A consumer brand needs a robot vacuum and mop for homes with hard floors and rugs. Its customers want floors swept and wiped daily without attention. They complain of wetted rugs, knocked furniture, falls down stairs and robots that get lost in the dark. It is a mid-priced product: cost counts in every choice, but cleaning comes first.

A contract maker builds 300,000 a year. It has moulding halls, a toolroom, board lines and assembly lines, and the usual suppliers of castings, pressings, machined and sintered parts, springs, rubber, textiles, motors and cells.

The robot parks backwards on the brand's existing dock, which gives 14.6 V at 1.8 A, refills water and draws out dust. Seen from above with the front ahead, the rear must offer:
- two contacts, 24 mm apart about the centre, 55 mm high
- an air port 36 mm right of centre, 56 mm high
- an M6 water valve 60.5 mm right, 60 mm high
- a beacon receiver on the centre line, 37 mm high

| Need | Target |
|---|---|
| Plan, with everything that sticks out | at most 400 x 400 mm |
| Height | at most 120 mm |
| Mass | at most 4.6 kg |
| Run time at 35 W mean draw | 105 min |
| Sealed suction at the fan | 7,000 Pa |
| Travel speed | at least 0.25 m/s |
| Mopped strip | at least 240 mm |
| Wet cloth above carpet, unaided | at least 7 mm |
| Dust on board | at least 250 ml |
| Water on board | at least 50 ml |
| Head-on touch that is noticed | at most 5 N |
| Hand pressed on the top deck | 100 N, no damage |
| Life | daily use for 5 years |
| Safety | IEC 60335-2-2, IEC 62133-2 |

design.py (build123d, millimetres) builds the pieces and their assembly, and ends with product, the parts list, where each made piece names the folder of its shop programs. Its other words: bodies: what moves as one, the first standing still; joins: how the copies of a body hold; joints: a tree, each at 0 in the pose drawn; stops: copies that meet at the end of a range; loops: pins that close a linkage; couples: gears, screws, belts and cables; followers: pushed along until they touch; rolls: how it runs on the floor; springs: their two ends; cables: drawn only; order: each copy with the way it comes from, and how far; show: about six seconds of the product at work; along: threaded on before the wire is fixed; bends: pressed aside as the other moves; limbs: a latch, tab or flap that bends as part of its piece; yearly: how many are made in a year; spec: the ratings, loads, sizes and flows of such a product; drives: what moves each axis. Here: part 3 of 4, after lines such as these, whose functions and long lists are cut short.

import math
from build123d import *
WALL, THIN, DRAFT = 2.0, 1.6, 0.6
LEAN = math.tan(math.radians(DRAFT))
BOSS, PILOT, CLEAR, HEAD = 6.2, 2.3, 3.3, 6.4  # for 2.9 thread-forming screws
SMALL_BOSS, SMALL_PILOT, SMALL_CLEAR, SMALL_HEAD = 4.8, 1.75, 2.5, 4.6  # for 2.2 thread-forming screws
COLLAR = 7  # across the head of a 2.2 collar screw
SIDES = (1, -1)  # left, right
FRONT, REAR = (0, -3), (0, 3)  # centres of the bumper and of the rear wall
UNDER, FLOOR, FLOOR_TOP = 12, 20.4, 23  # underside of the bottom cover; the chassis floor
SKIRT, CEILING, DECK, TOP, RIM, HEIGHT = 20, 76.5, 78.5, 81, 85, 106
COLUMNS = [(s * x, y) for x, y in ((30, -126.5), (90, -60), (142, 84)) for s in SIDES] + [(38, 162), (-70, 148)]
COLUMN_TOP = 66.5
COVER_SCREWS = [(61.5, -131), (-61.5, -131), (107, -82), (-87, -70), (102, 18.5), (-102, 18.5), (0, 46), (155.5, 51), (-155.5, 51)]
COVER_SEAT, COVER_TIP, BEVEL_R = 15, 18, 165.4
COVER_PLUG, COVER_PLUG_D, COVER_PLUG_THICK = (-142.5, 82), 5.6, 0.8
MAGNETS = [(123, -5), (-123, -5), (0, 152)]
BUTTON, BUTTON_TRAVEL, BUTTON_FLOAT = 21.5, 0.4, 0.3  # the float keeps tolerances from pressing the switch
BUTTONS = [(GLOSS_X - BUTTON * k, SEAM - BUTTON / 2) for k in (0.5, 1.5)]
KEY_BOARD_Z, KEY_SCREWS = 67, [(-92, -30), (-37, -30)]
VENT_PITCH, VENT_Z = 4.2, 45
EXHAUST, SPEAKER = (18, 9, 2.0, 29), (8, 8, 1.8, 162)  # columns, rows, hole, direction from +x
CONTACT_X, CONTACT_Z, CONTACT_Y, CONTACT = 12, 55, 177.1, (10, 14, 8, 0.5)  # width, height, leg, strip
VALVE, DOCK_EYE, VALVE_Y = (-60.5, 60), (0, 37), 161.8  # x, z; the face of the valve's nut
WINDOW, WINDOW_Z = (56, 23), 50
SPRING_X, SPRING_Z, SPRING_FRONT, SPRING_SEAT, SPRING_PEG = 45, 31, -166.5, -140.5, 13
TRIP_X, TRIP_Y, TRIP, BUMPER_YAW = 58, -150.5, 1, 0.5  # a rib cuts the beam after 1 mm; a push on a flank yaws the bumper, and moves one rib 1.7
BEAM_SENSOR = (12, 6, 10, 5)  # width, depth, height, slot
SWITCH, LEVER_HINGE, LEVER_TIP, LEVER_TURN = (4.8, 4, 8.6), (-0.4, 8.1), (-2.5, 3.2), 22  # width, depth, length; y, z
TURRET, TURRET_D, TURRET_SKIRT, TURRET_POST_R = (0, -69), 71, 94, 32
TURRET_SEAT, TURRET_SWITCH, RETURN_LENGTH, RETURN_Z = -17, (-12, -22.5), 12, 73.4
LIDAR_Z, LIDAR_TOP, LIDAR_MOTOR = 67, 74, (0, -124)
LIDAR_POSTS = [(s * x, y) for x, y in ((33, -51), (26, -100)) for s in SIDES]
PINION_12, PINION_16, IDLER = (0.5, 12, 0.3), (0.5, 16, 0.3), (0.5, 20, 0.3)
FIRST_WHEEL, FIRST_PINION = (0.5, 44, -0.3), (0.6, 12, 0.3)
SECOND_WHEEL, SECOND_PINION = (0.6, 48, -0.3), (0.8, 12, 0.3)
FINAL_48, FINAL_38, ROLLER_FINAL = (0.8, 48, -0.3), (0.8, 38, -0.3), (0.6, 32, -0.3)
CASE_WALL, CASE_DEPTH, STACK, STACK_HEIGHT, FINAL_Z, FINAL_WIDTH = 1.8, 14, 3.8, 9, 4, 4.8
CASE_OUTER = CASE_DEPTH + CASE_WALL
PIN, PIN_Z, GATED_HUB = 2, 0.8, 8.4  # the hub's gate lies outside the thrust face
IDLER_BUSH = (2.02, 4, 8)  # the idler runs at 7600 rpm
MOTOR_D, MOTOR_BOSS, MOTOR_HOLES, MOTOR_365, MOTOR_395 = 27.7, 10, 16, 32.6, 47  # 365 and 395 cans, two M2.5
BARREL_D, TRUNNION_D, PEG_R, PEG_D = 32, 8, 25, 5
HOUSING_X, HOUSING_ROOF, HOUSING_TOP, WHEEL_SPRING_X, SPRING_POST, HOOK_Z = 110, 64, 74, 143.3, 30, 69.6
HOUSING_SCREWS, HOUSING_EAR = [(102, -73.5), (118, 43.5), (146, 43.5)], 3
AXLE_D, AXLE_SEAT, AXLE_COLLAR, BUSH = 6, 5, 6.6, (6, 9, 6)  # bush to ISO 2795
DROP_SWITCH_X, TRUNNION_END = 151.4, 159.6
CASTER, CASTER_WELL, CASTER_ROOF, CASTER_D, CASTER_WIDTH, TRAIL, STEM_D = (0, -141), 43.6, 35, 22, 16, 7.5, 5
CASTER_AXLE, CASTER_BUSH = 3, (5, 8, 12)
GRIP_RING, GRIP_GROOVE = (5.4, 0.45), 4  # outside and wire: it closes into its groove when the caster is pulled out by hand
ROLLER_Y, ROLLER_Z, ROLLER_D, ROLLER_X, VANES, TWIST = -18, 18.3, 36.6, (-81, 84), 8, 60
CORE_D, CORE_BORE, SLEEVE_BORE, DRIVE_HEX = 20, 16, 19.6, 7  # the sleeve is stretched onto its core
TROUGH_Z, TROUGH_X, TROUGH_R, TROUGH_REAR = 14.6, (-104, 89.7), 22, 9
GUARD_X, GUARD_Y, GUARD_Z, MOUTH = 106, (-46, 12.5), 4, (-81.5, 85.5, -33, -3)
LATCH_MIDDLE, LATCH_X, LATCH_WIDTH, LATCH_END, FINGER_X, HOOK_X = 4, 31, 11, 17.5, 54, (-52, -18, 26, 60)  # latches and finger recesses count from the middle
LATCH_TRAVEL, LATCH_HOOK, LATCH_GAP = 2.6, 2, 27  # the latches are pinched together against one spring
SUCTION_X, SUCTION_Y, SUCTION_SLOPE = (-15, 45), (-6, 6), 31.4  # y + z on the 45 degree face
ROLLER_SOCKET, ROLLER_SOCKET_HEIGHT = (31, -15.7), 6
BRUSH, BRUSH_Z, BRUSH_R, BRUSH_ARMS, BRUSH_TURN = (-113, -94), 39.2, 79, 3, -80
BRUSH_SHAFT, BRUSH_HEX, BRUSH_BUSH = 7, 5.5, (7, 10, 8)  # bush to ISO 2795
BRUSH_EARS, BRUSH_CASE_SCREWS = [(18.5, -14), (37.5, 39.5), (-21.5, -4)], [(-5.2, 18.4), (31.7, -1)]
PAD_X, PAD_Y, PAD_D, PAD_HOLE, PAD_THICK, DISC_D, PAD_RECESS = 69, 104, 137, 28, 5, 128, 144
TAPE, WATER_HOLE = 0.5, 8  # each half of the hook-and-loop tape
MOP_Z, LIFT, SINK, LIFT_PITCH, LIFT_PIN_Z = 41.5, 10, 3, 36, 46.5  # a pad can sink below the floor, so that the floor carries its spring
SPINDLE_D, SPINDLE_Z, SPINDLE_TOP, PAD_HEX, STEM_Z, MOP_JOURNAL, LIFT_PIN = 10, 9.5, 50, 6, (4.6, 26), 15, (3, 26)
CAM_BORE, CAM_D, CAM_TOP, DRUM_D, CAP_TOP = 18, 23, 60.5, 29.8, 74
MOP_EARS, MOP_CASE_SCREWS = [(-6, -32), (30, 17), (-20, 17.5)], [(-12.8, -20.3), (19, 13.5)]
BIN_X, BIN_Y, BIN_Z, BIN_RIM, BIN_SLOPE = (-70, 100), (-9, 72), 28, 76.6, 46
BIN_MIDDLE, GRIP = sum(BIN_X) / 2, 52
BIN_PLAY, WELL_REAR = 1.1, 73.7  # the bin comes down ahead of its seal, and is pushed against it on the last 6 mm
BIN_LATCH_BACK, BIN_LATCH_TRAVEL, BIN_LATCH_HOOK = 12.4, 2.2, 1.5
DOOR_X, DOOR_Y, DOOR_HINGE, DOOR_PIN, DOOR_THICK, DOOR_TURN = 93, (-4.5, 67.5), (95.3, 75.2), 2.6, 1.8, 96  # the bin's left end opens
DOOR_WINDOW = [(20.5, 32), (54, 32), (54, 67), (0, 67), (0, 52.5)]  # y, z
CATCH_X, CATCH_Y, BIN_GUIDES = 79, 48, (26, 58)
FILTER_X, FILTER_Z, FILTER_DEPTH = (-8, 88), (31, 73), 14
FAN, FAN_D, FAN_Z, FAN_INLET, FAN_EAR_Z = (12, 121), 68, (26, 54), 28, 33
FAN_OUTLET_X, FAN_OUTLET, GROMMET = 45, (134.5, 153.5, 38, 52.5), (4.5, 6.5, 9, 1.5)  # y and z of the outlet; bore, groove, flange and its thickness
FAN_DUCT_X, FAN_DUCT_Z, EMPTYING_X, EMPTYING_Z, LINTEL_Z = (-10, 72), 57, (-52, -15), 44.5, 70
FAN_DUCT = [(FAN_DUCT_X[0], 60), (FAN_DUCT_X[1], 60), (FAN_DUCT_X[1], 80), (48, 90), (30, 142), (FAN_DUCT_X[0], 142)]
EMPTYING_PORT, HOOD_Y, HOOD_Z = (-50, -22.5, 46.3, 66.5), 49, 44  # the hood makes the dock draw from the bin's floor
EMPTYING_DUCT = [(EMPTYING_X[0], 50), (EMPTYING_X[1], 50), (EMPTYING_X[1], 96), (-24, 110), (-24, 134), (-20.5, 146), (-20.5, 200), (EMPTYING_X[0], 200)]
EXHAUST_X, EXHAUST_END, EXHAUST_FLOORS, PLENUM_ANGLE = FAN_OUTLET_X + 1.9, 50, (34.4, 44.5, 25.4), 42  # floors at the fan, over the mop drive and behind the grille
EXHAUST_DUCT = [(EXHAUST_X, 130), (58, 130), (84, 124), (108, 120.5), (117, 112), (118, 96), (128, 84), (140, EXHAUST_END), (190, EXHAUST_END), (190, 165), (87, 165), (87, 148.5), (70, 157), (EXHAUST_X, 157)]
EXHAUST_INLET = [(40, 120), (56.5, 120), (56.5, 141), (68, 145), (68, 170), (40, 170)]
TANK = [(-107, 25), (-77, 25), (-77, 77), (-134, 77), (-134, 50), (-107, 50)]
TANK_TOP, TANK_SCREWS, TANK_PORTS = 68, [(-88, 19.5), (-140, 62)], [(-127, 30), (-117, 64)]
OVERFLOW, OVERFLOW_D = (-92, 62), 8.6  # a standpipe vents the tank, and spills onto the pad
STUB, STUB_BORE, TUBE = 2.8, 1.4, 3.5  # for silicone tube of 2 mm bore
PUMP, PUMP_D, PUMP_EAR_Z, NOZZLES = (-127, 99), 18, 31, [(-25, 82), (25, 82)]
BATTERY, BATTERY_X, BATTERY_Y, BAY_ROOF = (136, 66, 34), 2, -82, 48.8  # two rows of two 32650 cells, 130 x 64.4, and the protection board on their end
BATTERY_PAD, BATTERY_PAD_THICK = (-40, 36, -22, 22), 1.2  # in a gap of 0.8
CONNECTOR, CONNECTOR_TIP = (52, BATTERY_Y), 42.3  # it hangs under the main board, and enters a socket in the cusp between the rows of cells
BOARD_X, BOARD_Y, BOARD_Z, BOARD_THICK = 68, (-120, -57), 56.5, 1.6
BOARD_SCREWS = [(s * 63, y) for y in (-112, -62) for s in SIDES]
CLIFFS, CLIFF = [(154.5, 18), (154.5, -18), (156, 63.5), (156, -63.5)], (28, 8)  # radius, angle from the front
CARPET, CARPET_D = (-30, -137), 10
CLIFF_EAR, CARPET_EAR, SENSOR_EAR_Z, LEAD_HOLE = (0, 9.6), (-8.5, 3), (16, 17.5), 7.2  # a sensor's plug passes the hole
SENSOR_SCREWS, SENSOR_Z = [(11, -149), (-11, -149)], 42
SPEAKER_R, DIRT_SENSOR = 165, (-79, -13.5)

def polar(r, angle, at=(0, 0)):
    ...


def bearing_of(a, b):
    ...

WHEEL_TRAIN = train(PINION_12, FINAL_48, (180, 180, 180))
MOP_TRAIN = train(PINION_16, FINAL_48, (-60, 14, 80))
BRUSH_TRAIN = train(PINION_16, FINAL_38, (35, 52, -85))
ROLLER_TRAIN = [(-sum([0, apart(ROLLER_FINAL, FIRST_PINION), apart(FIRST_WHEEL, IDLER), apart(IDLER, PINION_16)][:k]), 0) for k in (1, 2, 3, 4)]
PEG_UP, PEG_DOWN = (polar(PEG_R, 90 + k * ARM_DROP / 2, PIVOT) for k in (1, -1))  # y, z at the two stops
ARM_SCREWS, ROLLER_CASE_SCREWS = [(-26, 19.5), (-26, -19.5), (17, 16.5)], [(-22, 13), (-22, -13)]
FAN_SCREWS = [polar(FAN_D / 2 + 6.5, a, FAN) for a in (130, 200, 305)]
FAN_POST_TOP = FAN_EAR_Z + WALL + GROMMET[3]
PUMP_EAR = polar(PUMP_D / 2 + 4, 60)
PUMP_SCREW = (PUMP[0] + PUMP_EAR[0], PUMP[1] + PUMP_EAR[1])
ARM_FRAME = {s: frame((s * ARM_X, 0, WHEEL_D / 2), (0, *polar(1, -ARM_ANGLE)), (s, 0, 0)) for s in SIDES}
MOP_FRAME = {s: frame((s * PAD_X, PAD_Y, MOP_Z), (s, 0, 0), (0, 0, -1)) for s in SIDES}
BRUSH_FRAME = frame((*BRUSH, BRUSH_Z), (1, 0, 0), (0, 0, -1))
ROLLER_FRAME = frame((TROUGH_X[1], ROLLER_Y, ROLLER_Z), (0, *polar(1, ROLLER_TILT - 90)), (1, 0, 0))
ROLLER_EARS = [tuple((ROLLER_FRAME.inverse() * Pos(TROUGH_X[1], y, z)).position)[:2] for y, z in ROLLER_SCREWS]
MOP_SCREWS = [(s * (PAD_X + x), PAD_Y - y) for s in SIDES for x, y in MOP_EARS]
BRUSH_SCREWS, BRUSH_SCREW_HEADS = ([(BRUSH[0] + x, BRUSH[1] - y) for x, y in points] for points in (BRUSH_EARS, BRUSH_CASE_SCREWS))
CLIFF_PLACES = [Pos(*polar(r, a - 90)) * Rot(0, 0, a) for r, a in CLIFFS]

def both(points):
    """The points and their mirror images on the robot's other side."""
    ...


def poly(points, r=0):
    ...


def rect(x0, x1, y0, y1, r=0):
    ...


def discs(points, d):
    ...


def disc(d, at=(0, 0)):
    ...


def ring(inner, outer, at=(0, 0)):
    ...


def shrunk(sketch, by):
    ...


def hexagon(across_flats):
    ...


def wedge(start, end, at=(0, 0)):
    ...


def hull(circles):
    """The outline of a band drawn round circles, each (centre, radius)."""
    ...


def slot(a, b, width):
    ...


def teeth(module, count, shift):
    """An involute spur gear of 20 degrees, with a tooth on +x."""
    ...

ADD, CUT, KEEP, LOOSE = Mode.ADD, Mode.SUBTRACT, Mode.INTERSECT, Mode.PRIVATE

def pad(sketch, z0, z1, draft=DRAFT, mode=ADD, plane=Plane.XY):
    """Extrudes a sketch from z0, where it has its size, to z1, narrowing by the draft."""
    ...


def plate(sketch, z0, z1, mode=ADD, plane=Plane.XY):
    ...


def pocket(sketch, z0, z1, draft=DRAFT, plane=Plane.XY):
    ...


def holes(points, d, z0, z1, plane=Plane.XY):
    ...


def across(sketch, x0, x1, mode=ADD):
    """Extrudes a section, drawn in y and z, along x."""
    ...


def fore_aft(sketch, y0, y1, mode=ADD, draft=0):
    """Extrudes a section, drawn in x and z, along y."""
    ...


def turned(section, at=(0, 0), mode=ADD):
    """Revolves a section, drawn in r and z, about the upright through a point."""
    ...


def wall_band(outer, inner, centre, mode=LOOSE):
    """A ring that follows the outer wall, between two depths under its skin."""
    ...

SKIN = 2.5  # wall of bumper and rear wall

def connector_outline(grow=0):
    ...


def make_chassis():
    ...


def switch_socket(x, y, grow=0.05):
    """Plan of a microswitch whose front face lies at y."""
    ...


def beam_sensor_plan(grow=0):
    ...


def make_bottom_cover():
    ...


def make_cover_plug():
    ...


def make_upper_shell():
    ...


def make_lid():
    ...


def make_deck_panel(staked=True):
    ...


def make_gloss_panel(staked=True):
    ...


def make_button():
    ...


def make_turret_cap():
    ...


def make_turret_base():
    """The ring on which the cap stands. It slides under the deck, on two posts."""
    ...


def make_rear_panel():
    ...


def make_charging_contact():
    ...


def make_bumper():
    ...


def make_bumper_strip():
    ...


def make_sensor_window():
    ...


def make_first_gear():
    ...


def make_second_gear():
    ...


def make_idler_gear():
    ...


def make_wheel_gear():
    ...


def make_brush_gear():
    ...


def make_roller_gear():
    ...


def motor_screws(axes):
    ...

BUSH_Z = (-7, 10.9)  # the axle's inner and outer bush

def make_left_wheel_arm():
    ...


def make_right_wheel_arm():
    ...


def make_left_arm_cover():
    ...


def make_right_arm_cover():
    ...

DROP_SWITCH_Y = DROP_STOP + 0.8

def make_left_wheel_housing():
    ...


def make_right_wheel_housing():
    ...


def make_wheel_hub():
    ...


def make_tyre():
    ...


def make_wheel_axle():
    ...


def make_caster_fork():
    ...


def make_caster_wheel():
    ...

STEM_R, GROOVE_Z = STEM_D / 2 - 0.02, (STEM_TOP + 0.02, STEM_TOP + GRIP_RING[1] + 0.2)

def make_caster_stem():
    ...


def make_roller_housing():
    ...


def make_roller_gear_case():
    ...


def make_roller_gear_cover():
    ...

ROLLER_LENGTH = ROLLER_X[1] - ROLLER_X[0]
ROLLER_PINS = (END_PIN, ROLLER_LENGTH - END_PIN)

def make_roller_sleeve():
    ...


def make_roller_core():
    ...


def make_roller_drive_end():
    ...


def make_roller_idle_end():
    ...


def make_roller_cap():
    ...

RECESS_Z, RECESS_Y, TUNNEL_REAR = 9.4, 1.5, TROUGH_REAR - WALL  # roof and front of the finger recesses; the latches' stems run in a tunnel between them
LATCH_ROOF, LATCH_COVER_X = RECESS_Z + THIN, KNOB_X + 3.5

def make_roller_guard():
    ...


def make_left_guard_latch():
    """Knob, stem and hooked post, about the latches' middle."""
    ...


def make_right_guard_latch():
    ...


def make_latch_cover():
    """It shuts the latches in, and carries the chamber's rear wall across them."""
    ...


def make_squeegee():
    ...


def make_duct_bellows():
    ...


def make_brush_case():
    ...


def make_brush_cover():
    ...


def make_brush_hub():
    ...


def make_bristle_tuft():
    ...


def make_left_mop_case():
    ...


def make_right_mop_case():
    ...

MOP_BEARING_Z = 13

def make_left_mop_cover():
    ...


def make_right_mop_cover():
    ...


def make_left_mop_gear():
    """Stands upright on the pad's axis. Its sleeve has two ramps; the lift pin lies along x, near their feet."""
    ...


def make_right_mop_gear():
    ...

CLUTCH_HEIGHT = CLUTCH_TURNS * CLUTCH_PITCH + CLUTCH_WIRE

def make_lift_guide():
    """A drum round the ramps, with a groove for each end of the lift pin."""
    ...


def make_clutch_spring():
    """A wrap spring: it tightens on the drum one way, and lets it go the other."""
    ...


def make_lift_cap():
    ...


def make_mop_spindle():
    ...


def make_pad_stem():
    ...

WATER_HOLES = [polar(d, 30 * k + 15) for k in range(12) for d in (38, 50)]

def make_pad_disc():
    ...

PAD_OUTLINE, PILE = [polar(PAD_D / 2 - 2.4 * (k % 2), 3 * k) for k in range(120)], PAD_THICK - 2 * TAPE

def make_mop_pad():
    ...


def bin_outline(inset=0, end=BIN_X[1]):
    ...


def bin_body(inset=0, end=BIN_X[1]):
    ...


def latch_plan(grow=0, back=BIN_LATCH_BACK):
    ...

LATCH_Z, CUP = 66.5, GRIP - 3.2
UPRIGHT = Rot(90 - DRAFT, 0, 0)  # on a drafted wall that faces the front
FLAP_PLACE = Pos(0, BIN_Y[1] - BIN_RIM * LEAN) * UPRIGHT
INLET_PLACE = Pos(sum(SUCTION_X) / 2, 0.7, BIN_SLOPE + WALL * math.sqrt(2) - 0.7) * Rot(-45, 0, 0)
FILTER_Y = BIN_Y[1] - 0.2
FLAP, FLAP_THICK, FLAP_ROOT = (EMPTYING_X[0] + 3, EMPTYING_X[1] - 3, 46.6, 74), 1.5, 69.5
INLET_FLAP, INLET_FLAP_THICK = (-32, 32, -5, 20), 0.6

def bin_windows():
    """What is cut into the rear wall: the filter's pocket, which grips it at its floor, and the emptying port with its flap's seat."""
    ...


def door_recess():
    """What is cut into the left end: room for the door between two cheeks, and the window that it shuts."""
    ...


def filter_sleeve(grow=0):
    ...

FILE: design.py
def make_dust_bin():
    x, z = DOOR_HINGE
    with BuildPart() as dust_bin:
        add(bin_body())
        add(bin_body(WALL, DOOR_X), mode=CUT)
        pad(filter_sleeve(), BIN_Z + WALL, FILTER_Z[1] + WALL)
        across(poly([(BIN_Y[1] - 1.8, BIN_Z), (BIN_Y[1], BIN_Z), (BIN_Y[1], BIN_Z + 2.2)]), -120, 120, CUT)  # rides over the seal
        plate(rect(*SUCTION_X, 1.5, 13.3, 2), BIN_Z, 60, CUT)
        pocket(latch_plan(0.3), BIN_RIM, LATCH_Z - 0.3)
        add([bin_windows(), door_recess()], mode=CUT)
        # Notches for the door's pins, which the cover shuts, and the nib for its catch
        plate(rect(x - DOOR_PIN / 2 - 0.1, x + DOOR_PIN / 2 + 0.1, DOOR_Y[0] - 2.3, DOOR_Y[1] + 2.3), z - DOOR_PIN / 2 - 0.05, BIN_RIM, CUT)
        fore_aft(poly([(CATCH_X, BIN_Z), (CATCH_X, BIN_Z - 1.1), (CATCH_X + 0.8, BIN_Z - 1.1), (CATCH_X + 3.5, BIN_Z)]), CATCH_Y - 3.1, CATCH_Y + 3.1)
    return dust_bin.part


DOOR_FACE, DOOR_RIB_Z, CATCH_Z = DOOR_HINGE[0] - DOOR_THICK / 2, 49, (BIN_Z - 1.7, BIN_Z - 0.1)


def catch_window():
    return pad(rect(CATCH_Y - 3.6, CATCH_Y + 3.6, BIN_Z - 4, BIN_Z + 0.2), DOOR_FACE + DOOR_THICK, CATCH_X - 0.05, DRAFT, LOOSE, Plane.YZ)


def make_bin_door():
    (x, z), (y0, y1), slope, outer = DOOR_HINGE, (DOOR_Y[0] + 0.3, DOOR_Y[1] - 0.3), BIN_SLOPE + 0.3, DOOR_FACE + DOOR_THICK
    loop = rect(CATCH_Y - 6, CATCH_Y + 6, *CATCH_Z)
    with BuildPart() as door:
        across(poly([(slope - BIN_Z - 0.2, BIN_Z + 0.2), (y1, BIN_Z + 0.2), (y1, z), (y0, z), (y0, slope - y0)]) + rect(CATCH_Y - 6, CATCH_Y + 6, CATCH_Z[0], BIN_Z + 1), DOOR_FACE, outer)
        fore_aft(disc(DOOR_THICK, DOOR_HINGE), y0, y1)
        for start, end in ((y0 - 2.4, y0 + 2), (y1 - 2, y1 + 2.4)):
            fore_aft(disc(DOOR_PIN, DOOR_HINGE), start, end)
        ribs = [rect(y - 1, y + 1, BIN_Z + 2, z - 7) for y in BIN_GUIDES] + [rect(8, BIN_GUIDES[1], DOOR_RIB_Z - THIN / 2, DOOR_RIB_Z + THIN / 2)]
        pad(ribs[0] + ribs[1:], outer, BIN_X[1] - 0.5, plane=Plane.YZ)  # they stiffen it, and run on the well's guides
        pad(loop, DOOR_FACE, CATCH_X - 3.2, plane=Plane.YZ)  # a springy loop, pressed down to open
        add(catch_window(), mode=CUT)
    return door.part


DOOR_SEAL_WIDTH, DOOR_SEAL_THICK = 3.5, 2  # in a gap of 1.4


def door_seal_outline():
    return shrunk(poly(DOOR_WINDOW), -DOOR_SEAL_WIDTH)


def make_door_seal():
    with BuildPart() as seal:
        plate(door_seal_outline() - poly(DOOR_WINDOW, 2), 0, DOOR_SEAL_THICK)
    return seal.part


def bin_grip(grow=0):
    return rect(BIN_MIDDLE - GRIP / 2 - grow, BIN_MIDDLE + GRIP / 2 + grow, 35 - grow, 50 + grow, 2 + grow)


def latch_room():
    """The latch slides in it, under the cover's top; behind it lies the spring's bore."""
    half, back = GRIP / 2 + 0.5, BIN_LATCH_BACK + BIN_LATCH_TRAVEL + 0.03
    return (fore_aft(rect(BIN_MIDDLE - half, BIN_MIDDLE + half, LATCH_Z - 0.3, BIN_RIM + 0.2), BIN_Y[0] - 1, back, LOOSE, DRAFT)
            + fore_aft(disc(5.3, (BIN_MIDDLE, RETURN_Z)), back - 1, BIN_LATCH_BACK + RETURN_LENGTH, LOOSE, DRAFT))


def make_bin_cover():
    top, back = DECK - 0.1, BIN_LATCH_BACK + BIN_LATCH_TRAVEL
    x0, x1, rear = FLAP[0] - 1.5, FLAP[1] + 1.5, BIN_Y[1] - 4.1
    with BuildPart() as cover:
        plate(bin_outline(), BIN_RIM, top)
        plate(bin_outline(WALL + 0.15, DOOR_X) - bin_outline(WALL + 1.4, DOOR_X), BIN_RIM - 1.4, BIN_RIM)
        pad(bin_grip(THIN), BIN_RIM, top - 11.6)
        pocket(bin_grip(), top, top - 10)
        pad(rect(x0 - WALL, x1 + WALL, HOOD_Y, rear, 2) - rect(x0, x1, HOOD_Y + WALL, rear + 5, 1), BIN_RIM, HOOD_Z)
        pad(rect(BIN_MIDDLE - GRIP / 2 - 2.2, BIN_MIDDLE + GRIP / 2 + 2.2, -20, back + 1.8, 2) & bin_outline(WALL + 0.05), BIN_RIM, LATCH_Z - 1.9)
        pad(rect(BIN_MIDDLE - 4.3, BIN_MIDDLE + 4.3, back, BIN_LATCH_BACK + RETURN_LENGTH + THIN), BIN_RIM, RETURN_Z - 4.3)
        add(latch_room(), mode=CUT)
        plate(latch_plan(0.2), BIN_RIM - 1, top, CUT)
    return cover.part


def make_bin_latch():
    """A cup that is pinched toward the grip. Its wings run under the cover, and stop on the bin's front wall."""
    top, y, tip = CEILING - 0.1, BIN_Y[0], BIN_Y[0] - BIN_PLAY - BIN_LATCH_HOOK
    with BuildPart() as latch:
        pad(rect(BIN_MIDDLE - CUP / 2, BIN_MIDDLE + CUP / 2, y, BIN_LATCH_BACK, 2), top, LATCH_Z)
        plate(rect(BIN_MIDDLE - GRIP / 2, BIN_MIDDLE + GRIP / 2, y + WALL + 0.03, BIN_LATCH_BACK - 2), top - THIN, top)
        across(poly([(y + 0.5, top), (tip, top), (tip, top - 0.8), (y + 0.5, top - 4.9)]), BIN_MIDDLE - 10, BIN_MIDDLE + 10)  # catches under the deck
        pocket(rect(BIN_MIDDLE - CUP / 2 + THIN, BIN_MIDDLE + CUP / 2 - THIN, y + THIN, BIN_LATCH_BACK - THIN, 1), top, LATCH_Z + THIN, 1)
    return latch.part


FAN_SEAL = (FAN_INLET + 3, FAN_INLET + 13, 4.5)  # in a gap of 3


def make_emptying_flap():
    with BuildPart() as flap:
        plate(rect(*FLAP, 2), 0, FLAP_THICK)
    return flap.part


def make_inlet_flap():
    with BuildPart() as flap:
        plate(rect(*INLET_FLAP, 2), 0, INLET_FLAP_THICK)
    return flap.part


def make_battery_pad():
    with BuildPart() as foam:
        plate(rect(*BATTERY_PAD, 2), 0, BATTERY_PAD_THICK)
    return foam.part


SEAL_OUTLINE = [(-55, 41.5), (-11.5, 41.5), (-11.5, 28), (91.5, 28), (91.5, 76), (-55, 76)]  # two narrow frames: round the port, and over the joint round the filter
SEAL_WINDOWS = [(EMPTYING_X[0] + THIN, EMPTYING_X[1] - THIN, EMPTYING_Z + THIN, LINTEL_Z), (FILTER_X[0] + 2, FILTER_X[1] - 2, FILTER_Z[0] + 2, LINTEL_Z)]
SEAL_THICK = 3.2  # soft foam in a gap of 2.3: 6 kPa, 13 N in all
EXHAUST_SEAL, EXHAUST_SEAL_THICK = tuple(v + way * 3.2 for v, way in zip(FAN_OUTLET, (-1, 1, -1, 1))), 3  # in a gap of 2.2


def make_bin_seal():
    with BuildPart() as seal:
        plate(poly(SEAL_OUTLINE, 2) - [rect(*window, 2) for window in SEAL_WINDOWS], 0, SEAL_THICK)
    return seal.part


def make_fan_seal():
    with BuildPart() as seal:
        plate(ring(*FAN_SEAL[:2]), 0, FAN_SEAL[2])
    return seal.part


def make_exhaust_seal():
    with BuildPart() as seal:
        plate(rect(*EXHAUST_SEAL, 2) - rect(*FAN_OUTLET, 1), 0, EXHAUST_SEAL_THICK)
    return seal.part


def behind_well():
    return across(poly([(WELL_REAR, FLOOR_TOP), (200, FLOOR_TOP), (200, TOP), (WELL_REAR + (TOP - FLOOR_TOP) * LEAN, TOP)]), -120, 120, LOOSE)


def trough(outline, floor, inset=0):
    """A duct that is open toward the deck, or the room in it."""
    return pad(shrunk(outline, inset), CEILING, floor + inset, mode=LOOSE)


def make_fan_duct():
    with BuildPart() as duct:
        add(trough(poly(FAN_DUCT), FAN_DUCT_Z))
        add(trough(poly(FAN_DUCT), FAN_DUCT_Z, THIN), mode=CUT)
        add(behind_well(), mode=KEEP)
        holes([FAN], FAN_INLET + 2, FAN_DUCT_Z, CEILING)
    return duct.part


def make_emptying_duct():
    with BuildPart() as duct:
        add(trough(poly(EMPTYING_DUCT), EMPTYING_Z))
        add(trough(poly(EMPTYING_DUCT), EMPTYING_Z, THIN), mode=CUT)
        add(behind_well(), mode=KEEP)
        wall_band(SKIN + THIN + 0.1, -40, REAR, CUT)
    return duct.part


def exhaust_trough(inset=0):
    outline = poly(EXHAUST_DUCT)
    first, *others = (trough(plan, floor, inset) for plan, floor in zip((outline & poly(EXHAUST_INLET), outline, outline & wedge(0, PLENUM_ANGLE, REAR)), EXHAUST_FLOORS))
    return first + others

def make_exhaust_duct():
    """From the fan's outlet over the left mop drive to the grille. The shell is its outer wall."""
    with BuildPart() as duct:
        add(exhaust_trough())
        add(exhaust_trough(THIN), mode=CUT)
        wall_band(SKIN, -90, REAR, CUT)
        across(rect(*FAN_OUTLET, 1), EXHAUST_X - 1, EXHAUST_X + 3, CUT)
        holes([COLUMNS[4]], 12, FLOOR_TOP, CEILING)
    return duct.part


TANK_Z = FLOOR_TOP + WALL


def tank_outline(inset=0):
    return offset(poly(TANK, 4), -inset, mode=LOOSE) if inset else poly(TANK, 4)


def make_water_tank():
    rear = max(y for _, y in TANK)
    with BuildPart() as tank:
        pad(tank_outline(), TANK_Z, TANK_TOP)
        pocket(tank_outline(THIN), TANK_Z, TANK_TOP - THIN)
        fore_aft(discs(TANK_PORTS, STUB + 0.1), rear - 1, rear + 5, draft=1)
        fore_aft(discs(TANK_PORTS, STUB_BORE), rear - 3, rear + 6, CUT)
    return tank.part


def make_tank_base():
    with BuildPart() as base:
        plate(tank_outline() + [slot(at, polar(7, way, at), 7) for at, way in zip(TANK_SCREWS, (90, 0))], FLOOR_TOP, TANK_Z)
        plate(tank_outline(THIN + 0.1) - tank_outline(THIN + 1.3), TANK_Z, TANK_Z + 2)
        holes(TANK_SCREWS, CLEAR, FLOOR_TOP, TANK_Z)
        pad(disc(OVERFLOW_D, OVERFLOW), TANK_Z, TANK_TOP - 3.5)
        plate(disc(OVERFLOW_D, OVERFLOW), FLOOR, FLOOR_TOP)
        for mouth in (FLOOR, TANK_TOP - 3.5):
            pocket(disc(4.6 + 2 * abs(mouth - TANK_Z) * LEAN, OVERFLOW), mouth, TANK_Z)
    return base.part


# ---- Springs: wire, outside, active coils, free length, fitted length
WHEEL_SPRING = (0.8, 7.5, 52, 56, SPRING_POST - PEG_UP[0] - PEG_D / 2 - 0.1)  # with the arm's weight 4.9 N at the tyre, which carries 8.6 with the pads down: it stays on its stop up to 4.7 N of traction
BUMPER_SPRING = (0.5, 7, 11, 32, SPRING_SEAT - SPRING_FRONT)  # the two give 3 N where the sensors trip
MOP_SPRING = (0.6, 9.4, 12, 43, CAP_TOP - THIN - SPINDLE_TOP)  # 3.3 N on the floor, 5 N lifted
LATCH_SPRING = (0.45, 4.5, 22, 38, LATCH_GAP)  # 3.1 N shut, 4.6 N pinched
RETURN_SPRING = (0.45, 4.5, 10, 18, RETURN_LENGTH)  # of the turret and of the bin's latch: 3.8 N at rest


def spring(wire, outer, coils, free, fitted):
    with BuildPart() as coil:
        plate(ring(outer - 2 * wire, outer), 0, fitted)
    return coil.part


def make_wheel_spring():
    return spring(*WHEEL_SPRING)


def make_bumper_spring():
    return spring(*BUMPER_SPRING)


def make_mop_spring():
    return spring(*MOP_SPRING)


def make_latch_spring():
    return spring(*LATCH_SPRING)


def make_return_spring():
    return spring(*RETURN_SPRING)


# ---- Boards
LIDAR_HOLE, LIDAR_NOTCH, BLADE_PITCH, BLADE_HOLE = 8, 28, 5.4, 1.75
KEY_BOARD = (-96, -33, -41, -19)


def make_main_board():
    with BuildPart() as board:
        plate(rect(-BOARD_X, BOARD_X, *BOARD_Y) - disc(LIDAR_NOTCH, LIDAR_MOTOR), 0, BOARD_THICK)
        holes(BOARD_SCREWS, 3.2, 0, BOARD_THICK)
        holes(LIDAR_POSTS[2:], LIDAR_HOLE, 0, BOARD_THICK)
        holes([(CONNECTOR[0] + k * BLADE_PITCH, CONNECTOR[1]) for k in (-1, 0, 1)], BLADE_HOLE, 0, BOARD_THICK)
    return board.part


def make_button_board():
    with BuildPart() as board:
        plate(rect(*KEY_BOARD), 0, BOARD_THICK)
        holes(KEY_SCREWS, 2.7, 0, BOARD_THICK)
    return board.part


# ---- Bought parts
def cross_recess(top, size):
    plate(rect(-size, size, -0.2 * size, 0.2 * size) + rect(-0.2 * size, 0.2 * size, -size, size), top - 0.7 * size, top, CUT)


def tapping_screw(d, length):
    head, high = 1.9 * d, 0.83 * d
    with BuildPart() as screw:
        turned([(0, -length), (0.1 * d, -length), (d / 2, 0.8 * d - length), (d / 2, 0), (head / 2, 0), (head / 2, 0.58 * high), (0.33 * head, high), (0, high)])
        cross_recess(high, 0.5 * d)
    return screw.part


def make_collar_screw():
    with BuildPart() as screw:
        add(tapping_screw(2.2, 6.5))
        plate(disc(COLLAR), 0, 0.6)
    return screw.part


def make_motor_screw():
    with BuildPart() as screw:
        turned([(0, -5), (0.95, -5), (1.25, -4.7), (1.25, 0), (2.5, 0), (2.5, 0.94), (1.45, 2.1), (0, 2.1)])
        cross_recess(2.1, 1.2)
    return screw.part


def dowel(d, length):
    with BuildPart() as pin:
        plate(disc(d), 0, length)
        chamfer(pin.edges().filter_by(GeomType.CIRCLE), 0.1 * d)
    return pin.part


def tube(bore, outer, length):
    with BuildPart() as part:
        plate(ring(bore, outer), 0, length)
    return part.part


def magnet(high):
    with BuildPart() as part:
        plate(disc(6), 0, high)
        chamfer(part.edges().filter_by(GeomType.CIRCLE), 0.15)
    return part.part


def make_grommet():
    bore, groove, outer, flange = (GROMMET[0] / 2, GROMMET[1] / 2, GROMMET[2] / 2, GROMMET[3])
    with BuildPart() as grommet:
        turned([(bore, -flange), (outer, -flange), (outer, 0), (groove, 0), (groove, WALL), (outer, WALL), (outer, WALL + flange), (bore, WALL + flange)])
    return grommet.part


def tape(holes_at=()):
    with BuildPart() as part:
        plate(ring(PAD_HOLE, DISC_D - 1), 0, TAPE)
        if holes_at:
            holes(holes_at, WATER_HOLE + 1, 0, TAPE)
    return part.part


def make_valve_nut():
    with BuildPart() as nut:
        plate(hexagon(10), 0, 3)
        turned([(3, 0), (5, 0), (6, 0.8), (6, 2.2), (5, 3), (3, 3)], mode=KEEP)
    return nut.part


def make_caster_bush():
    with BuildPart() as bush:
        add(tube(*CASTER_BUSH))
        chamfer(bush.edges().filter_by(GeomType.CIRCLE), 0.3)  # closes the grip ring, going in and coming out
    return bush.part


def make_grip_ring():
    outer, wire = GRIP_RING
    with BuildPart() as clip:
        Torus((outer - wire) / 2, wire / 2, major_angle=310)
    return clip.part


def motor(length, encoder=0):
    """The can, with its face on z = 0 and the shaft toward +z."""
    with BuildPart() as can:
        plate(disc(MOTOR_D), -length, 0)
        chamfer(can.edges().filter_by(GeomType.CIRCLE), 0.6)
        plate(disc(MOTOR_BOSS), 0, 2)
        plate(disc(18 if encoder else MOTOR_BOSS), -length - (encoder or 1.4), -length)
        plate(rect(-0.3, 0.3, 10, 12) + rect(-0.3, 0.3, -12, -10), -length - 1.4, -length)
        holes([(0, 0)], 2.4, 1 - length, 2)
        holes([(0, 0)], 17, 4 - length, -5)
        holes([(0, MOTOR_HOLES / 2), (0, -MOTOR_HOLES / 2)], 2.5, -4, 0)
    return can.part


def rotor(length, pinion, z):
    with BuildPart() as armature:
        plate(disc(2.3), 1.2 - length, z + 4)
        plate(disc(16.4), 4.2 - length, -5.2)
        plate(teeth(*pinion), z, z + 4)
    return armature.part


def make_fan():
    (z0, z1), (y0, y1, low, high) = FAN_Z, FAN_OUTLET
    with BuildPart() as fan:
        plate(disc(FAN_D, FAN) + rect(FAN[0], FAN_OUTLET_X, y0 - 1.5, y1 + 1.5), z0 + 8, z1)
        plate(disc(44, FAN), z0, z0 + 8)
        plate(disc(FAN_INLET + 2.4, FAN), z1, z1 + 2)
        plate(Sketch([slot(at, polar(6, bearing_of(at, FAN), at), 10).face() for at in FAN_SCREWS]), FAN_EAR_Z, FAN_EAR_Z + WALL)
        plate(disc(FAN_D - 3, FAN) + rect(FAN[0], FAN_OUTLET_X + 1, y0, y1), low, high, CUT)
        holes([FAN], FAN_INLET, z1 - 2, z1 + 2)
        holes([FAN], 3.1, z0 + 1, z0 + 12)
        holes([FAN], 30.6, z0 + 2, z0 + 10)
        holes(FAN_SCREWS, GROMMET[1], FAN_EAR_Z, FAN_EAR_Z + WALL)
    return fan.part


def make_fan_impeller():
    z0, z1 = FAN_Z
    with BuildPart() as impeller:
        plate(disc(3), z0 + 1.2, z0 + 13)
        plate(disc(30), z0 + 2.2, z0 + 9.8)
        plate(disc(54), z0 + 12.6, z0 + 14)
        pad(disc(12), z0 + 14, z0 + 19, 30)
        plate(Sketch([Rot(0, 0, 40 * k) * poly([(10, 0), (18, -4), (23, -13), (23.8, -12.2), (18.8, -3.2), (10.4, 1)]).face() for k in range(9)]), z0 + 14, z1 - 3)
    return impeller.part


def make_lidar():
    with BuildPart() as lidar:
        plate(hull([(TURRET, 31), (LIDAR_MOTOR, 14)]), LIDAR_Z, LIDAR_TOP)
        plate(Sketch([slot(at, polar(12, bearing_of(at, TURRET), at), 7.4).face() for at in LIDAR_POSTS]), LIDAR_Z, LIDAR_Z + 2)
        plate(disc(24.4, LIDAR_MOTOR), LIDAR_Z - 11, LIDAR_Z)
        holes([TURRET], 30.2, LIDAR_Z + 2, LIDAR_TOP)
        holes(LIDAR_POSTS, CLEAR, LIDAR_Z, LIDAR_Z + 2)
    return lidar.part


def make_lidar_head():
    with BuildPart() as head:
        turned([(0, LIDAR_Z + 2.1), (15, LIDAR_Z + 2.1), (15, LIDAR_TOP + 0.4), (27, LIDAR_TOP + 0.4), (27, 100), (25, 102), (0, 102)])
        for angle in (165, 215):  # laser and lens
            plate(disc(8, (0, (RIM + TURRET_SKIRT) / 2)), 24, 30, CUT, Plane(origin=(0, 0, 0), x_dir=(*polar(1, angle + 90), 0), z_dir=(*polar(1, angle), 0)))
    return head.part


def make_battery():
    length, width, height = BATTERY
    with BuildPart() as battery:
        across(rect(-width / 2, width / 2, 0, height, 8), -length / 2, length / 2)
        fillet(battery.faces().filter_by(Axis.X).edges(), 2)
        plate(Pos(-BATTERY_X, -BATTERY_Y) * connector_outline(0.7), CONNECTOR_TIP - UNDER - WALL - 0.3, height, CUT)
    return battery.part


def make_pack_connector():
    with BuildPart() as connector:
        plate(connector_outline(), CONNECTOR_TIP, BOARD_Z)
        chamfer(connector.faces().sort_by(Axis.Z)[0].edges(), 0.4)
    return connector.part


def make_roller_socket():
    with BuildPart() as socket:
        plate(rect(-7, 7, -2.25, 2.25), 0, ROLLER_SOCKET_HEIGHT)
        plate(rect(-6.5, 6.5, -1.75, 1.75), 1.5, ROLLER_SOCKET_HEIGHT, CUT)
    return socket.part


def sensor_ear(at):
    """Used inside BuildPart."""
    plate(slot((0, 0), at, 5.4), *SENSOR_EAR_Z)
    holes([at], SMALL_CLEAR, *SENSOR_EAR_Z)


def cliff_outline(grow=0):
    return rect(-CLIFF[0] / 2 - grow, CLIFF[0] / 2 + grow, -CLIFF[1] / 2 - grow, CLIFF[1] / 2 + grow, 2 + grow)


def make_cliff_sensor():
    with BuildPart() as sensor:
        plate(cliff_outline(), UNDER + 0.6, UNDER + 3)
        plate(cliff_outline(1), UNDER + 3, UNDER + 5.5)
        sensor_ear(CLIFF_EAR)
        holes([(0, 0)], 3.1, *SENSOR_EAR_Z)
        holes([(-7, 0), (7, 0)], 5, UNDER, UNDER + 1.6)
    return sensor.part


def make_carpet_sensor():
    with BuildPart() as sensor:
        plate(disc(CARPET_D), UNDER + 0.2, UNDER + 3)
        plate(disc(CARPET_D + 1), UNDER + 3, UNDER + 5.5)
        sensor_ear(CARPET_EAR)
    return sensor.part


def make_bumper_sensor():
    _, depth, height, gap = BEAM_SENSOR
    with BuildPart() as sensor:
        plate(beam_sensor_plan(), 0, height)
        plate(rect(-gap / 2, gap / 2, -depth, depth), 2, height, CUT)
    return sensor.part


def make_front_sensor():
    with BuildPart() as sensor:
        plate(rect(-23, 23, -162, -155, 1), SENSOR_Z, SENSOR_Z + 17)
        plate(rect(-15, 15, -156, -145, 1) - disc(13, CASTER), SENSOR_Z, SENSOR_Z + 1.5)
        holes(SENSOR_SCREWS, CLEAR, SENSOR_Z, SENSOR_Z + 2)
        fore_aft(discs([(x, WINDOW_Z) for x in (-16, -5, 5, 16)], 6), -163, -160, CUT)
    return sensor.part


def make_dock_sensor():
    with BuildPart() as sensor:
        fore_aft(disc(7), 175.7, 178.2)
        fore_aft(disc(10), 172.7, 175.7)
    return sensor.part


def make_dirt_sensor():
    with BuildPart() as sensor:
        plate(disc(8), 0, 1.6)
    return sensor.part


def make_microswitch():
    y, z = LEVER_HINGE
    with BuildPart() as switch:
        plate(switch_socket(0, 0, 0), 0, SWITCH[2])
        for s in SIDES:  # ears for the lever
            plate(rect(s * 1.85, s * SWITCH[0] / 2, 2 * y, 0), z - 0.5, SWITCH[2])
        across(disc(0.55, LEVER_HINGE), -3, 3, CUT)
    return switch.part


def make_switch_lever():
    with BuildPart() as lever:
        across(slot(LEVER_HINGE, LEVER_TIP, 0.2), -1.8, 1.8)
        across(disc(0.5, LEVER_HINGE), -SWITCH[0] / 2, SWITCH[0] / 2)
    return lever.part


def make_push_switch():
    with BuildPart() as switch:
        plate(rect(-3, 3, -3, 3), 0, 3.5)
        holes([(0, 0)], 3.6, 1.5, 3.5)
    return switch.part


def make_switch_stem():
    with BuildPart() as stem:
        plate(disc(3.5), 1.5 + BUTTON_TRAVEL, 5)
    return stem.part


PUMP_OUTLETS, PUMP_TURN = (48, 53), -35


def make_water_pump():
    with BuildPart() as pump:
        plate(disc(PUMP_D), FLOOR_TOP + 0.2, 62)
        plate(slot((0, 0), PUMP_EAR, 6.6), PUMP_EAR_Z, PUMP_EAR_Z + 2)
        holes([PUMP_EAR], CLEAR, PUMP_EAR_Z, PUMP_EAR_Z + 2)
        fore_aft(disc(STUB, (0, TANK_PORTS[0][1])), -8, -13)
        plate(discs([(0, z) for z in PUMP_OUTLETS], STUB), 8, 13, plane=Plane(origin=(0, 0, 0), x_dir=(*polar(1, PUMP_TURN + 90), 0), z_dir=(*polar(1, PUMP_TURN), 0)))
    return pump.part


def make_refill_valve():
    with BuildPart() as valve:
        fore_aft(disc(10), VALVE_Y + WALL, VALVE_Y + WALL + 1.4)
        fore_aft(disc(6), VALVE_Y - 5, VALVE_Y + WALL)
        fore_aft(disc(STUB), VALVE_Y - 10, VALVE_Y - 5)
        fore_aft(disc(STUB_BORE), VALVE_Y - 10, 168, CUT)
    return valve.part


def make_speaker():
    with BuildPart() as speaker:
        turned([(0, 0), (8, 0), (8, 2), (14, 3), (14, 5), (12.5, 5), (5, 3.6), (0, 4.2)])
    return speaker.part


def make_filter():
    (x0, x1), (z0, z1), pleats = FILTER_X, FILTER_Z, 22
    with BuildPart() as element:
        fore_aft(rect(x0, x1, z0, z1) - rect(x0 + 3, x1 - 3, z0 + 2.5, z1 - 2.5), FILTER_Y - FILTER_DEPTH, FILTER_Y)
        folds = [(x0 + 2.5 + (x1 - x0 - 5) * k / (2 * pleats), FILTER_Y - 6.9 - (FILTER_DEPTH - 7.4) * (k % 2)) for k in range(2 * pleats + 1)]
        plate(poly(folds + [(x, y + 1.4) for x, y in folds[::-1]]), z0 + 1, z1 - 1)
        plate(rect((x0 + x1) / 2 - 0.8, (x0 + x1) / 2 + 0.8, FILTER_Y - 6, FILTER_Y), z0 + 1, z1 - 1)  # a fin to pull it by
    return element.part


# ---- Where the pieces stand
def meshed(angle, a, gear_a, b, gear_b):
    """The turn of gear b at which its teeth fall between those of gear a."""
    line = bearing_of(a, b)
    return line + 180 + 180 / gear_b[1] + (line - angle) * gear_a[1] / gear_b[1]


def gearbox(place, axes, hand, final, pinion, screws, turn=0):
    """Places of what a three-stage gear case holds."""
    axes, screws = ([(x, hand * y) for x, y in points] for points in (axes, screws))
    second = meshed(turn, axes[0], final, axes[1], SECOND_PINION)
    first = meshed(second, axes[1], SECOND_WHEEL, axes[2], FIRST_PINION)
    return fittings(place, axes, screws) | {
        "second": place * Pos(*axes[1], STACK) * Rot(0, 0, second), "first": place * Pos(*axes[2], STACK) * Rot(0, 0, first),
        "rotor": place * Pos(*axes[3]) * Rot(0, 0, meshed(first, axes[2], FIRST_WHEEL, axes[3], pinion))}


def fittings(place, axes, screws):
    return {"case": place, "motor": place * Pos(*axes[3]) * Rot(0, 0, bearing_of(axes[3], axes[1])), "pins": [place * Pos(*at, PIN_Z) for at in axes[1:3]],
            "motor screws": [place * Pos(*at, CASE_WALL) for at in motor_screws(axes)], "cover screws": [place * Pos(*at, CASE_OUTER) for at in screws]}


def roller_gearbox():
    axes = ROLLER_TRAIN
    first = meshed(0, axes[0], ROLLER_FINAL, axes[1], FIRST_PINION)
    idler = meshed(first, axes[1], FIRST_WHEEL, axes[2], IDLER)
    return fittings(ROLLER_FRAME, axes, ROLLER_CASE_SCREWS) | {
        "first": ROLLER_FRAME * Pos(*axes[1], STACK + STACK_HEIGHT) * Rot(0, 0, first) * Rot(180, 0, 0), "idler": ROLLER_FRAME * Pos(*axes[2], STACK) * Rot(0, 0, idler),
        "rotor": ROLLER_FRAME * Pos(*axes[3]) * Rot(0, 0, meshed(idler, axes[2], IDLER, axes[3], PINION_16))}


WHEEL_BOX = [gearbox(ARM_FRAME[s], WHEEL_TRAIN, s, FINAL_48, PINION_12, ARM_SCREWS) for s in SIDES]
MOP_BOX = [gearbox(MOP_FRAME[s], MOP_TRAIN, s, FINAL_48, PINION_16, MOP_CASE_SCREWS) for s in SIDES]
BRUSH_BOX = gearbox(BRUSH_FRAME, BRUSH_TRAIN, 1, FINAL_38, PINION_16, BRUSH_CASE_SCREWS, -BRUSH_TURN)
ROLLER_BOX = roller_gearbox()
THREE_STAGE = [*WHEEL_BOX, *MOP_BOX, BRUSH_BOX]
BOXES = [*THREE_STAGE, ROLLER_BOX]
PAD_AXES = [Pos(s * PAD_X, PAD_Y) for s in SIDES]
ROLLER_START = ROLLER_FRAME * Pos(0, 0, ROLLER_X[0] - TROUGH_X[1])
BRUSH_HUB = Pos(*BRUSH) * Rot(0, 0, BRUSH_TURN)
SWITCHES = [Pos(s * DROP_SWITCH_X, DROP_SWITCH_Y, HOUSING_ROOF - 0.5) for s in SIDES] + [Pos(*TURRET_SWITCH, CEILING) * Rot(0, 180, 0)]
CLUTCHES = [PAD_AXES[0] * Pos(0, 0, MOP_Z + 0.2 + CLUTCH_HEIGHT) * Rot(0, 0, -90) * Rot(180, 0, 0), PAD_AXES[1] * Pos(0, 0, MOP_Z + 0.2) * Rot(0, 0, -90)]  # one way up for each hand
LATCH_SPRING_AT = ((RECESS_Y + TUNNEL_REAR) / 2, (GUARD_Z + THIN + LATCH_ROOF) / 2)  # y, z
RETURN_SPRINGS = [(0, TURRET_SEAT - RETURN_LENGTH, RETURN_Z), (BIN_MIDDLE, BIN_LATCH_BACK, RETURN_Z)]
WHEEL_SPRING_START = PEG_UP[0] + PEG_D / 2 + 0.1
KEY_TOP = KEY_BOARD_Z + BOARD_THICK


def from_above(points, z):
    return [Pos(x, y, z) for x, y in points]


def from_below(points, z):
    return [Pos(x, y, z) * Rot(180, 0, 0) for x, y in points]


def along_y(x, y, z):
    return Pos(x, y, z) * Rot(-90, 0, 0)


def copies(places, piece):
    return [place * piece for place in places]


if __name__ == "__main__":
    screw, short_screw, small_screw, tiny_screw = tapping_screw(2.9, 9.5), tapping_screw(2.9, 8), tapping_screw(2.2, 9.5), tapping_screw(2.2, 6.5)
    collar_screw = make_collar_screw()
    assembly = Compound(children=[
        Location() * make_chassis(),  # Chassis-1
        Location() * make_bottom_cover(),  # Bottom cover-1
        Location((*COVER_PLUG, UNDER)) * make_cover_plug(),  # Cover plug-1
        Location() * make_upper_shell(),  # Upper shell-1
        Location() * make_lid(),  # Lid-1
        Location() * make_deck_panel(),  # Deck panel-1
        Location() * make_gloss_panel(),  # Gloss panel-1
        Location() * make_rear_panel(),  # Rear panel-1
        Location(TURRET) * make_turret_cap(),  # Turret cap-1
        Location(TURRET) * make_turret_base(),  # Turret base-1
        *copies([along_y(*start) for start in RETURN_SPRINGS], make_return_spring()),  # Return spring
        *copies(from_above(BUTTONS, 0), make_button()),  # Button
        *copies([Pos(s * CONTACT_X, CONTACT_Y, CONTACT_Z) for s in SIDES], make_charging_contact()),  # Charging contact
        *copies(from_above(MAGNETS, DECK - 2.9), magnet(2)),  # Seat magnet
        *copies(from_above(MAGNETS, DECK - 0.7), magnet(2)),  # Lid magnet
        Location() * make_bumper(),  # Bumper-1
        Location() * make_bumper_strip(),  # Bumper strip-1
        Location() * make_sensor_window(),  # Sensor window-1
        *copies([along_y(s * SPRING_X, SPRING_FRONT, SPRING_Z) for s in SIDES], make_bumper_spring()),  # Bumper spring
        Location() * make_left_wheel_housing(),  # Left wheel housing-1
        Location() * make_right_wheel_housing(),  # Right wheel housing-1
        ARM_FRAME[1] * make_left_wheel_arm(),  # Left wheel arm-1
        ARM_FRAME[-1] * make_right_wheel_arm(),  # Right wheel arm-1
        ARM_FRAME[1] * make_left_arm_cover(),  # Left arm cover-1
        ARM_FRAME[-1] * make_right_arm_cover(),  # Right arm cover-1
        *copies(ARM_FRAME.values(), make_wheel_gear()),  # Wheel gear
        *copies(ARM_FRAME.values(), make_wheel_axle()),  # Wheel axle
        *copies(ARM_FRAME.values(), make_wheel_hub()),  # Wheel hub
        *copies(ARM_FRAME.values(), make_tyre()),  # Tyre
        *copies([ARM_FRAME[s] * Pos(0, 0, z) for s in SIDES for z in BUSH_Z], tube(*BUSH)),  # Axle bush
        *copies([along_y(s * WHEEL_SPRING_X, WHEEL_SPRING_START, PEG_UP[1]) for s in SIDES], make_wheel_spring()),  # Wheel spring
        *copies([box["motor"] for box in WHEEL_BOX], motor(MOTOR_365, 4.5)),  # Wheel motor
        *copies([box["rotor"] for box in WHEEL_BOX], rotor(MOTOR_365, PINION_12, 4.8)),  # Wheel motor rotor
        *copies([box["first"] for box in BOXES], make_first_gear()),  # First gear
        *copies([box["second"] for box in THREE_STAGE], make_second_gear()),  # Second gear
        *copies([place for box in BOXES for place in box["pins"]], dowel(PIN, 14)),  # Gear pin
        *copies([place for box in BOXES for place in box["motor screws"]], make_motor_screw()),  # Motor screw
        *copies([place for box in BOXES for place in box["cover screws"]], small_screw),  # Gear case screw
        Location(CASTER) * make_caster_fork(),  # Caster fork-1
        Location(CASTER) * make_caster_stem(),  # Caster stem-1
        Location((CASTER[0], CASTER[1] + TRAIL, CASTER_D / 2), (0, 90, 0)) * make_caster_wheel(),  # Caster wheel-1
        Location((CASTER[0] - 12, CASTER[1] + TRAIL, CASTER_D / 2), (0, 90, 0)) * dowel(CASTER_AXLE, 24),  # Caster axle-1
        Location((*CASTER, GROOVE_Z[0] + GRIP_RING[1] / 2)) * make_grip_ring(),  # Grip ring-1
        Location((*CASTER, CASTER_ROOF)) * make_caster_bush(),  # Caster bush-1
        Location() * make_roller_housing(),  # Roller housing-1
        Location() * make_roller_guard(),  # Roller guard-1
        Location() * make_squeegee(),  # Squeegee-1
        Location((LATCH_MIDDLE, 0)) * make_left_guard_latch(),  # Left guard latch-1
        Location((LATCH_MIDDLE, 0)) * make_right_guard_latch(),  # Right guard latch-1
        Location((LATCH_MIDDLE - LATCH_GAP / 2, *LATCH_SPRING_AT), (0, 90, 0)) * make_latch_spring(),  # Latch spring-1
        Location((LATCH_MIDDLE, 0)) * make_latch_cover(),  # Latch cover-1
        Location((*ROLLER_SOCKET, ROLLER_Z + TROUGH_R)) * make_roller_socket(),  # Roller socket-1
        ROLLER_FRAME * make_roller_gear_case(),  # Roller gear case-1
        ROLLER_FRAME * make_roller_gear_cover(),  # Roller gear cover-1
        ROLLER_FRAME * make_roller_gear(),  # Roller gear-1
        ROLLER_BOX["idler"] * make_idler_gear(),  # Idler gear-1
        ROLLER_BOX["idler"] * tube(*IDLER_BUSH),  # Idler bush-1
        ROLLER_BOX["motor"] * motor(MOTOR_395),  # Roller motor-1

        ROLLER_BOX["rotor"] * rotor(MOTOR_395, PINION_16, 7.8),  # Roller motor rotor-1
        ROLLER_FRAME * Pos(0, 0, -1.6) * tube(12, 14.9, 5),  # Roller bearing inner-1
        ROLLER_FRAME * Pos(0, 0, -1.6) * tube(15, 21, 5),  # Roller bearing outer-1
        ROLLER_START * make_roller_sleeve(),  # Roller sleeve-1
        ROLLER_START * make_roller_core(),  # Roller core-1
        *copies([ROLLER_START * Pos(-CORE_D / 2, 0, z) * Rot(0, 90, 0) for z in ROLLER_PINS], dowel(PIN, CORE_D)),  # Roller pin
        ROLLER_START * Pos(0, 0, ROLLER_LENGTH) * make_roller_drive_end(),  # Roller drive end-1
        ROLLER_START * Rot(180, 0, 0) * make_roller_idle_end(),  # Roller idle end-1
        ROLLER_START * Rot(180, 0, 0) * make_roller_cap(),  # Roller cap-1
        Location((sum(SUCTION_X) / 2, 0, SUCTION_SLOPE), (-45, 0, 0)) * make_duct_bellows(),  # Duct bellows-1
        BRUSH_FRAME * make_brush_case(),  # Brush case-1
        BRUSH_FRAME * make_brush_cover(),  # Brush cover-1
        BRUSH_FRAME * Rot(0, 0, -BRUSH_TURN) * make_brush_gear(),  # Brush gear-1
        BRUSH_FRAME * Pos(0, 0, CASE_DEPTH) * tube(*BRUSH_BUSH),  # Brush bush-1
        BRUSH_HUB * make_brush_hub(),  # Brush hub-1
        *copies([BRUSH_HUB * Rot(0, 0, 360 * k / BRUSH_ARMS) for k in range(BRUSH_ARMS)], make_bristle_tuft()),  # Bristle tuft
        *copies([box["motor"] for box in THREE_STAGE[2:]], motor(MOTOR_365)),  # Tool motor
        *copies([box["rotor"] for box in THREE_STAGE[2:]], rotor(MOTOR_365, PINION_16, 4.8)),  # Tool motor rotor
        MOP_FRAME[1] * make_left_mop_case(),  # Left mop case-1
        MOP_FRAME[-1] * make_right_mop_case(),  # Right mop case-1
        MOP_FRAME[1] * make_left_mop_cover(),  # Left mop cover-1
        MOP_FRAME[-1] * make_right_mop_cover(),  # Right mop cover-1
        PAD_AXES[0] * make_left_mop_gear(),  # Left mop gear-1
        PAD_AXES[1] * make_right_mop_gear(),  # Right mop gear-1
        *copies([MOP_FRAME[s] * Pos(0, 0, MOP_BEARING_Z) for s in SIDES], tube(15, 17.9, 5)),  # Mop bearing inner
        *copies([MOP_FRAME[s] * Pos(0, 0, MOP_BEARING_Z) for s in SIDES], tube(18, 24, 5)),  # Mop bearing outer
        *copies(PAD_AXES, make_lift_guide()),  # Lift guide
        *copies(CLUTCHES, make_clutch_spring()),  # Clutch spring
        *copies(PAD_AXES, make_lift_cap()),  # Lift cap
        *copies(PAD_AXES, make_mop_spindle()),  # Mop spindle
        *copies([axis * Pos(-LIFT_PIN[1] / 2, 0, LIFT_PIN_Z) * Rot(0, 90, 0) for axis in PAD_AXES], dowel(*LIFT_PIN)),  # Lift pin
        *copies([axis * Pos(0, 0, SPINDLE_TOP) for axis in PAD_AXES], make_mop_spring()),  # Mop spring
        *copies([axis * Pos(0, 0, STEM_Z[1]) for axis in PAD_AXES], magnet(3)),  # Pad magnet
        *copies(PAD_AXES, make_pad_stem()),  # Pad stem
        *copies(PAD_AXES, make_pad_disc()),  # Pad disc
        *copies([axis * Pos(0, 0, PILE + TAPE) for axis in PAD_AXES], tape(WATER_HOLES)),  # Hook tape
        *copies([axis * Pos(0, 0, PILE) for axis in PAD_AXES], tape()),  # Loop tape
        *copies(PAD_AXES, make_mop_pad()),  # Mop pad
        Location() * make_dust_bin(),  # Dust bin-1
        Location() * make_bin_cover(),  # Bin cover-1
        Location() * make_bin_latch(),  # Bin latch-1
        Location() * make_bin_door(),  # Bin door-1
        Plane.YZ.offset(DOOR_FACE - DOOR_SEAL_THICK).location * make_door_seal(),  # Door seal-1
        Location() * make_filter(),  # Filter-1
        FLAP_PLACE * make_emptying_flap(),  # Emptying flap-1
        INLET_PLACE * make_inlet_flap(),  # Inlet flap-1
        Pos(0, WELL_REAR - FLOOR_TOP * LEAN) * UPRIGHT * make_bin_seal(),  # Bin seal-1
        Location() * make_fan_duct(),  # Fan duct-1
        Location() * make_emptying_duct(),  # Emptying duct-1
        Location() * make_exhaust_duct(),  # Exhaust duct-1
        Pos(EXHAUST_X + CEILING * LEAN, 0) * Rot(0, -DRAFT, 0) * Plane.YZ.offset(-EXHAUST_SEAL_THICK).location * make_exhaust_seal(),  # Exhaust seal-1
        Location() * make_fan(),  # Suction fan-1
        *copies(from_above(FAN_SCREWS, FAN_EAR_Z), make_grommet()),  # Fan grommet
        Location(FAN) * make_fan_impeller(),  # Fan impeller-1
        Location((*FAN, FAN_Z[1])) * make_fan_seal(),  # Fan seal-1
        Location() * make_water_tank(),  # Water tank-1
        Location() * make_tank_base(),  # Tank base-1
        Location(PUMP) * make_water_pump(),  # Water pump-1
        Location((VALVE[0], 0, VALVE[1])) * make_refill_valve(),  # Refill valve-1
        along_y(VALVE[0], VALVE_Y - 3, VALVE[1]) * make_valve_nut(),  # Valve nut-1
        Location((BATTERY_X, BATTERY_Y, UNDER + WALL)) * make_battery(),  # Battery-1
        Location((0, BATTERY_Y, BAY_ROOF - BATTERY_PAD_THICK)) * make_battery_pad(),  # Battery pad-1
        Location() * make_pack_connector(),  # Pack connector-1
        Location((0, 0, BOARD_Z)) * make_main_board(),  # Main board-1
        Location((0, 0, KEY_BOARD_Z)) * make_button_board(),  # Button board-1
        *copies(from_above(BUTTONS, KEY_TOP), make_push_switch()),  # Push switch
        *copies(from_above(BUTTONS, KEY_TOP), make_switch_stem()),  # Push switch stem
        Location() * make_lidar(),  # Lidar-1
        Location(TURRET) * make_lidar_head(),  # Lidar head-1
        *copies(CLIFF_PLACES, make_cliff_sensor()),  # Cliff sensor
        Location(CARPET) * make_carpet_sensor(),  # Carpet sensor-1
        *copies([Pos(s * TRIP_X, TRIP_Y, FLOOR_TOP) for s in SIDES], make_bumper_sensor()),  # Bumper sensor
        Location() * make_front_sensor(),  # Front sensor-1
        Location((DOCK_EYE[0], 0, DOCK_EYE[1])) * make_dock_sensor(),  # Dock sensor-1
        Location((*DIRT_SENSOR, ROLLER_Z + TROUGH_R)) * make_dirt_sensor(),  # Dirt sensor-1
        *copies(SWITCHES, make_microswitch()),  # Microswitch
        *copies(SWITCHES, make_switch_lever()),  # Microswitch lever
        Pos(*polar(SPEAKER_R - (VENT_Z - FLOOR_TOP) * LEAN, SPEAKER[3], REAR), VENT_Z) * Rot(0, 0, SPEAKER[3]) * Rot(0, 90 - DRAFT, 0) * make_speaker(),  # Speaker-1
        *copies(from_below(COLUMNS, COLUMN_TOP - WALL), screw),  # Shell screw
        *copies(from_below(COVER_SCREWS, COVER_SEAT), screw),  # Cover screw
        *copies(from_above(both(HOUSING_SCREWS), FLOOR_TOP + HOUSING_EAR), screw),  # Wheel housing screw
        *copies(from_above(MOP_SCREWS, MOP_Z), screw),  # Mop drive screw
        *copies(from_above(BRUSH_SCREWS, BRUSH_Z), screw),  # Brush drive screw
        *copies([ROLLER_FRAME * Pos(*at, CASE_WALL) for at in ROLLER_EARS], screw),  # Roller drive screw
        *copies(from_above(FAN_SCREWS, FAN_POST_TOP), collar_screw),  # Fan screw
        *copies(from_above(TANK_SCREWS, TANK_Z), screw),  # Tank screw
        *copies(from_above([PUMP_SCREW], PUMP_EAR_Z + 2), screw),  # Pump screw
        *copies(from_above(LIDAR_POSTS, LIDAR_Z + 2), screw),  # Lidar screw
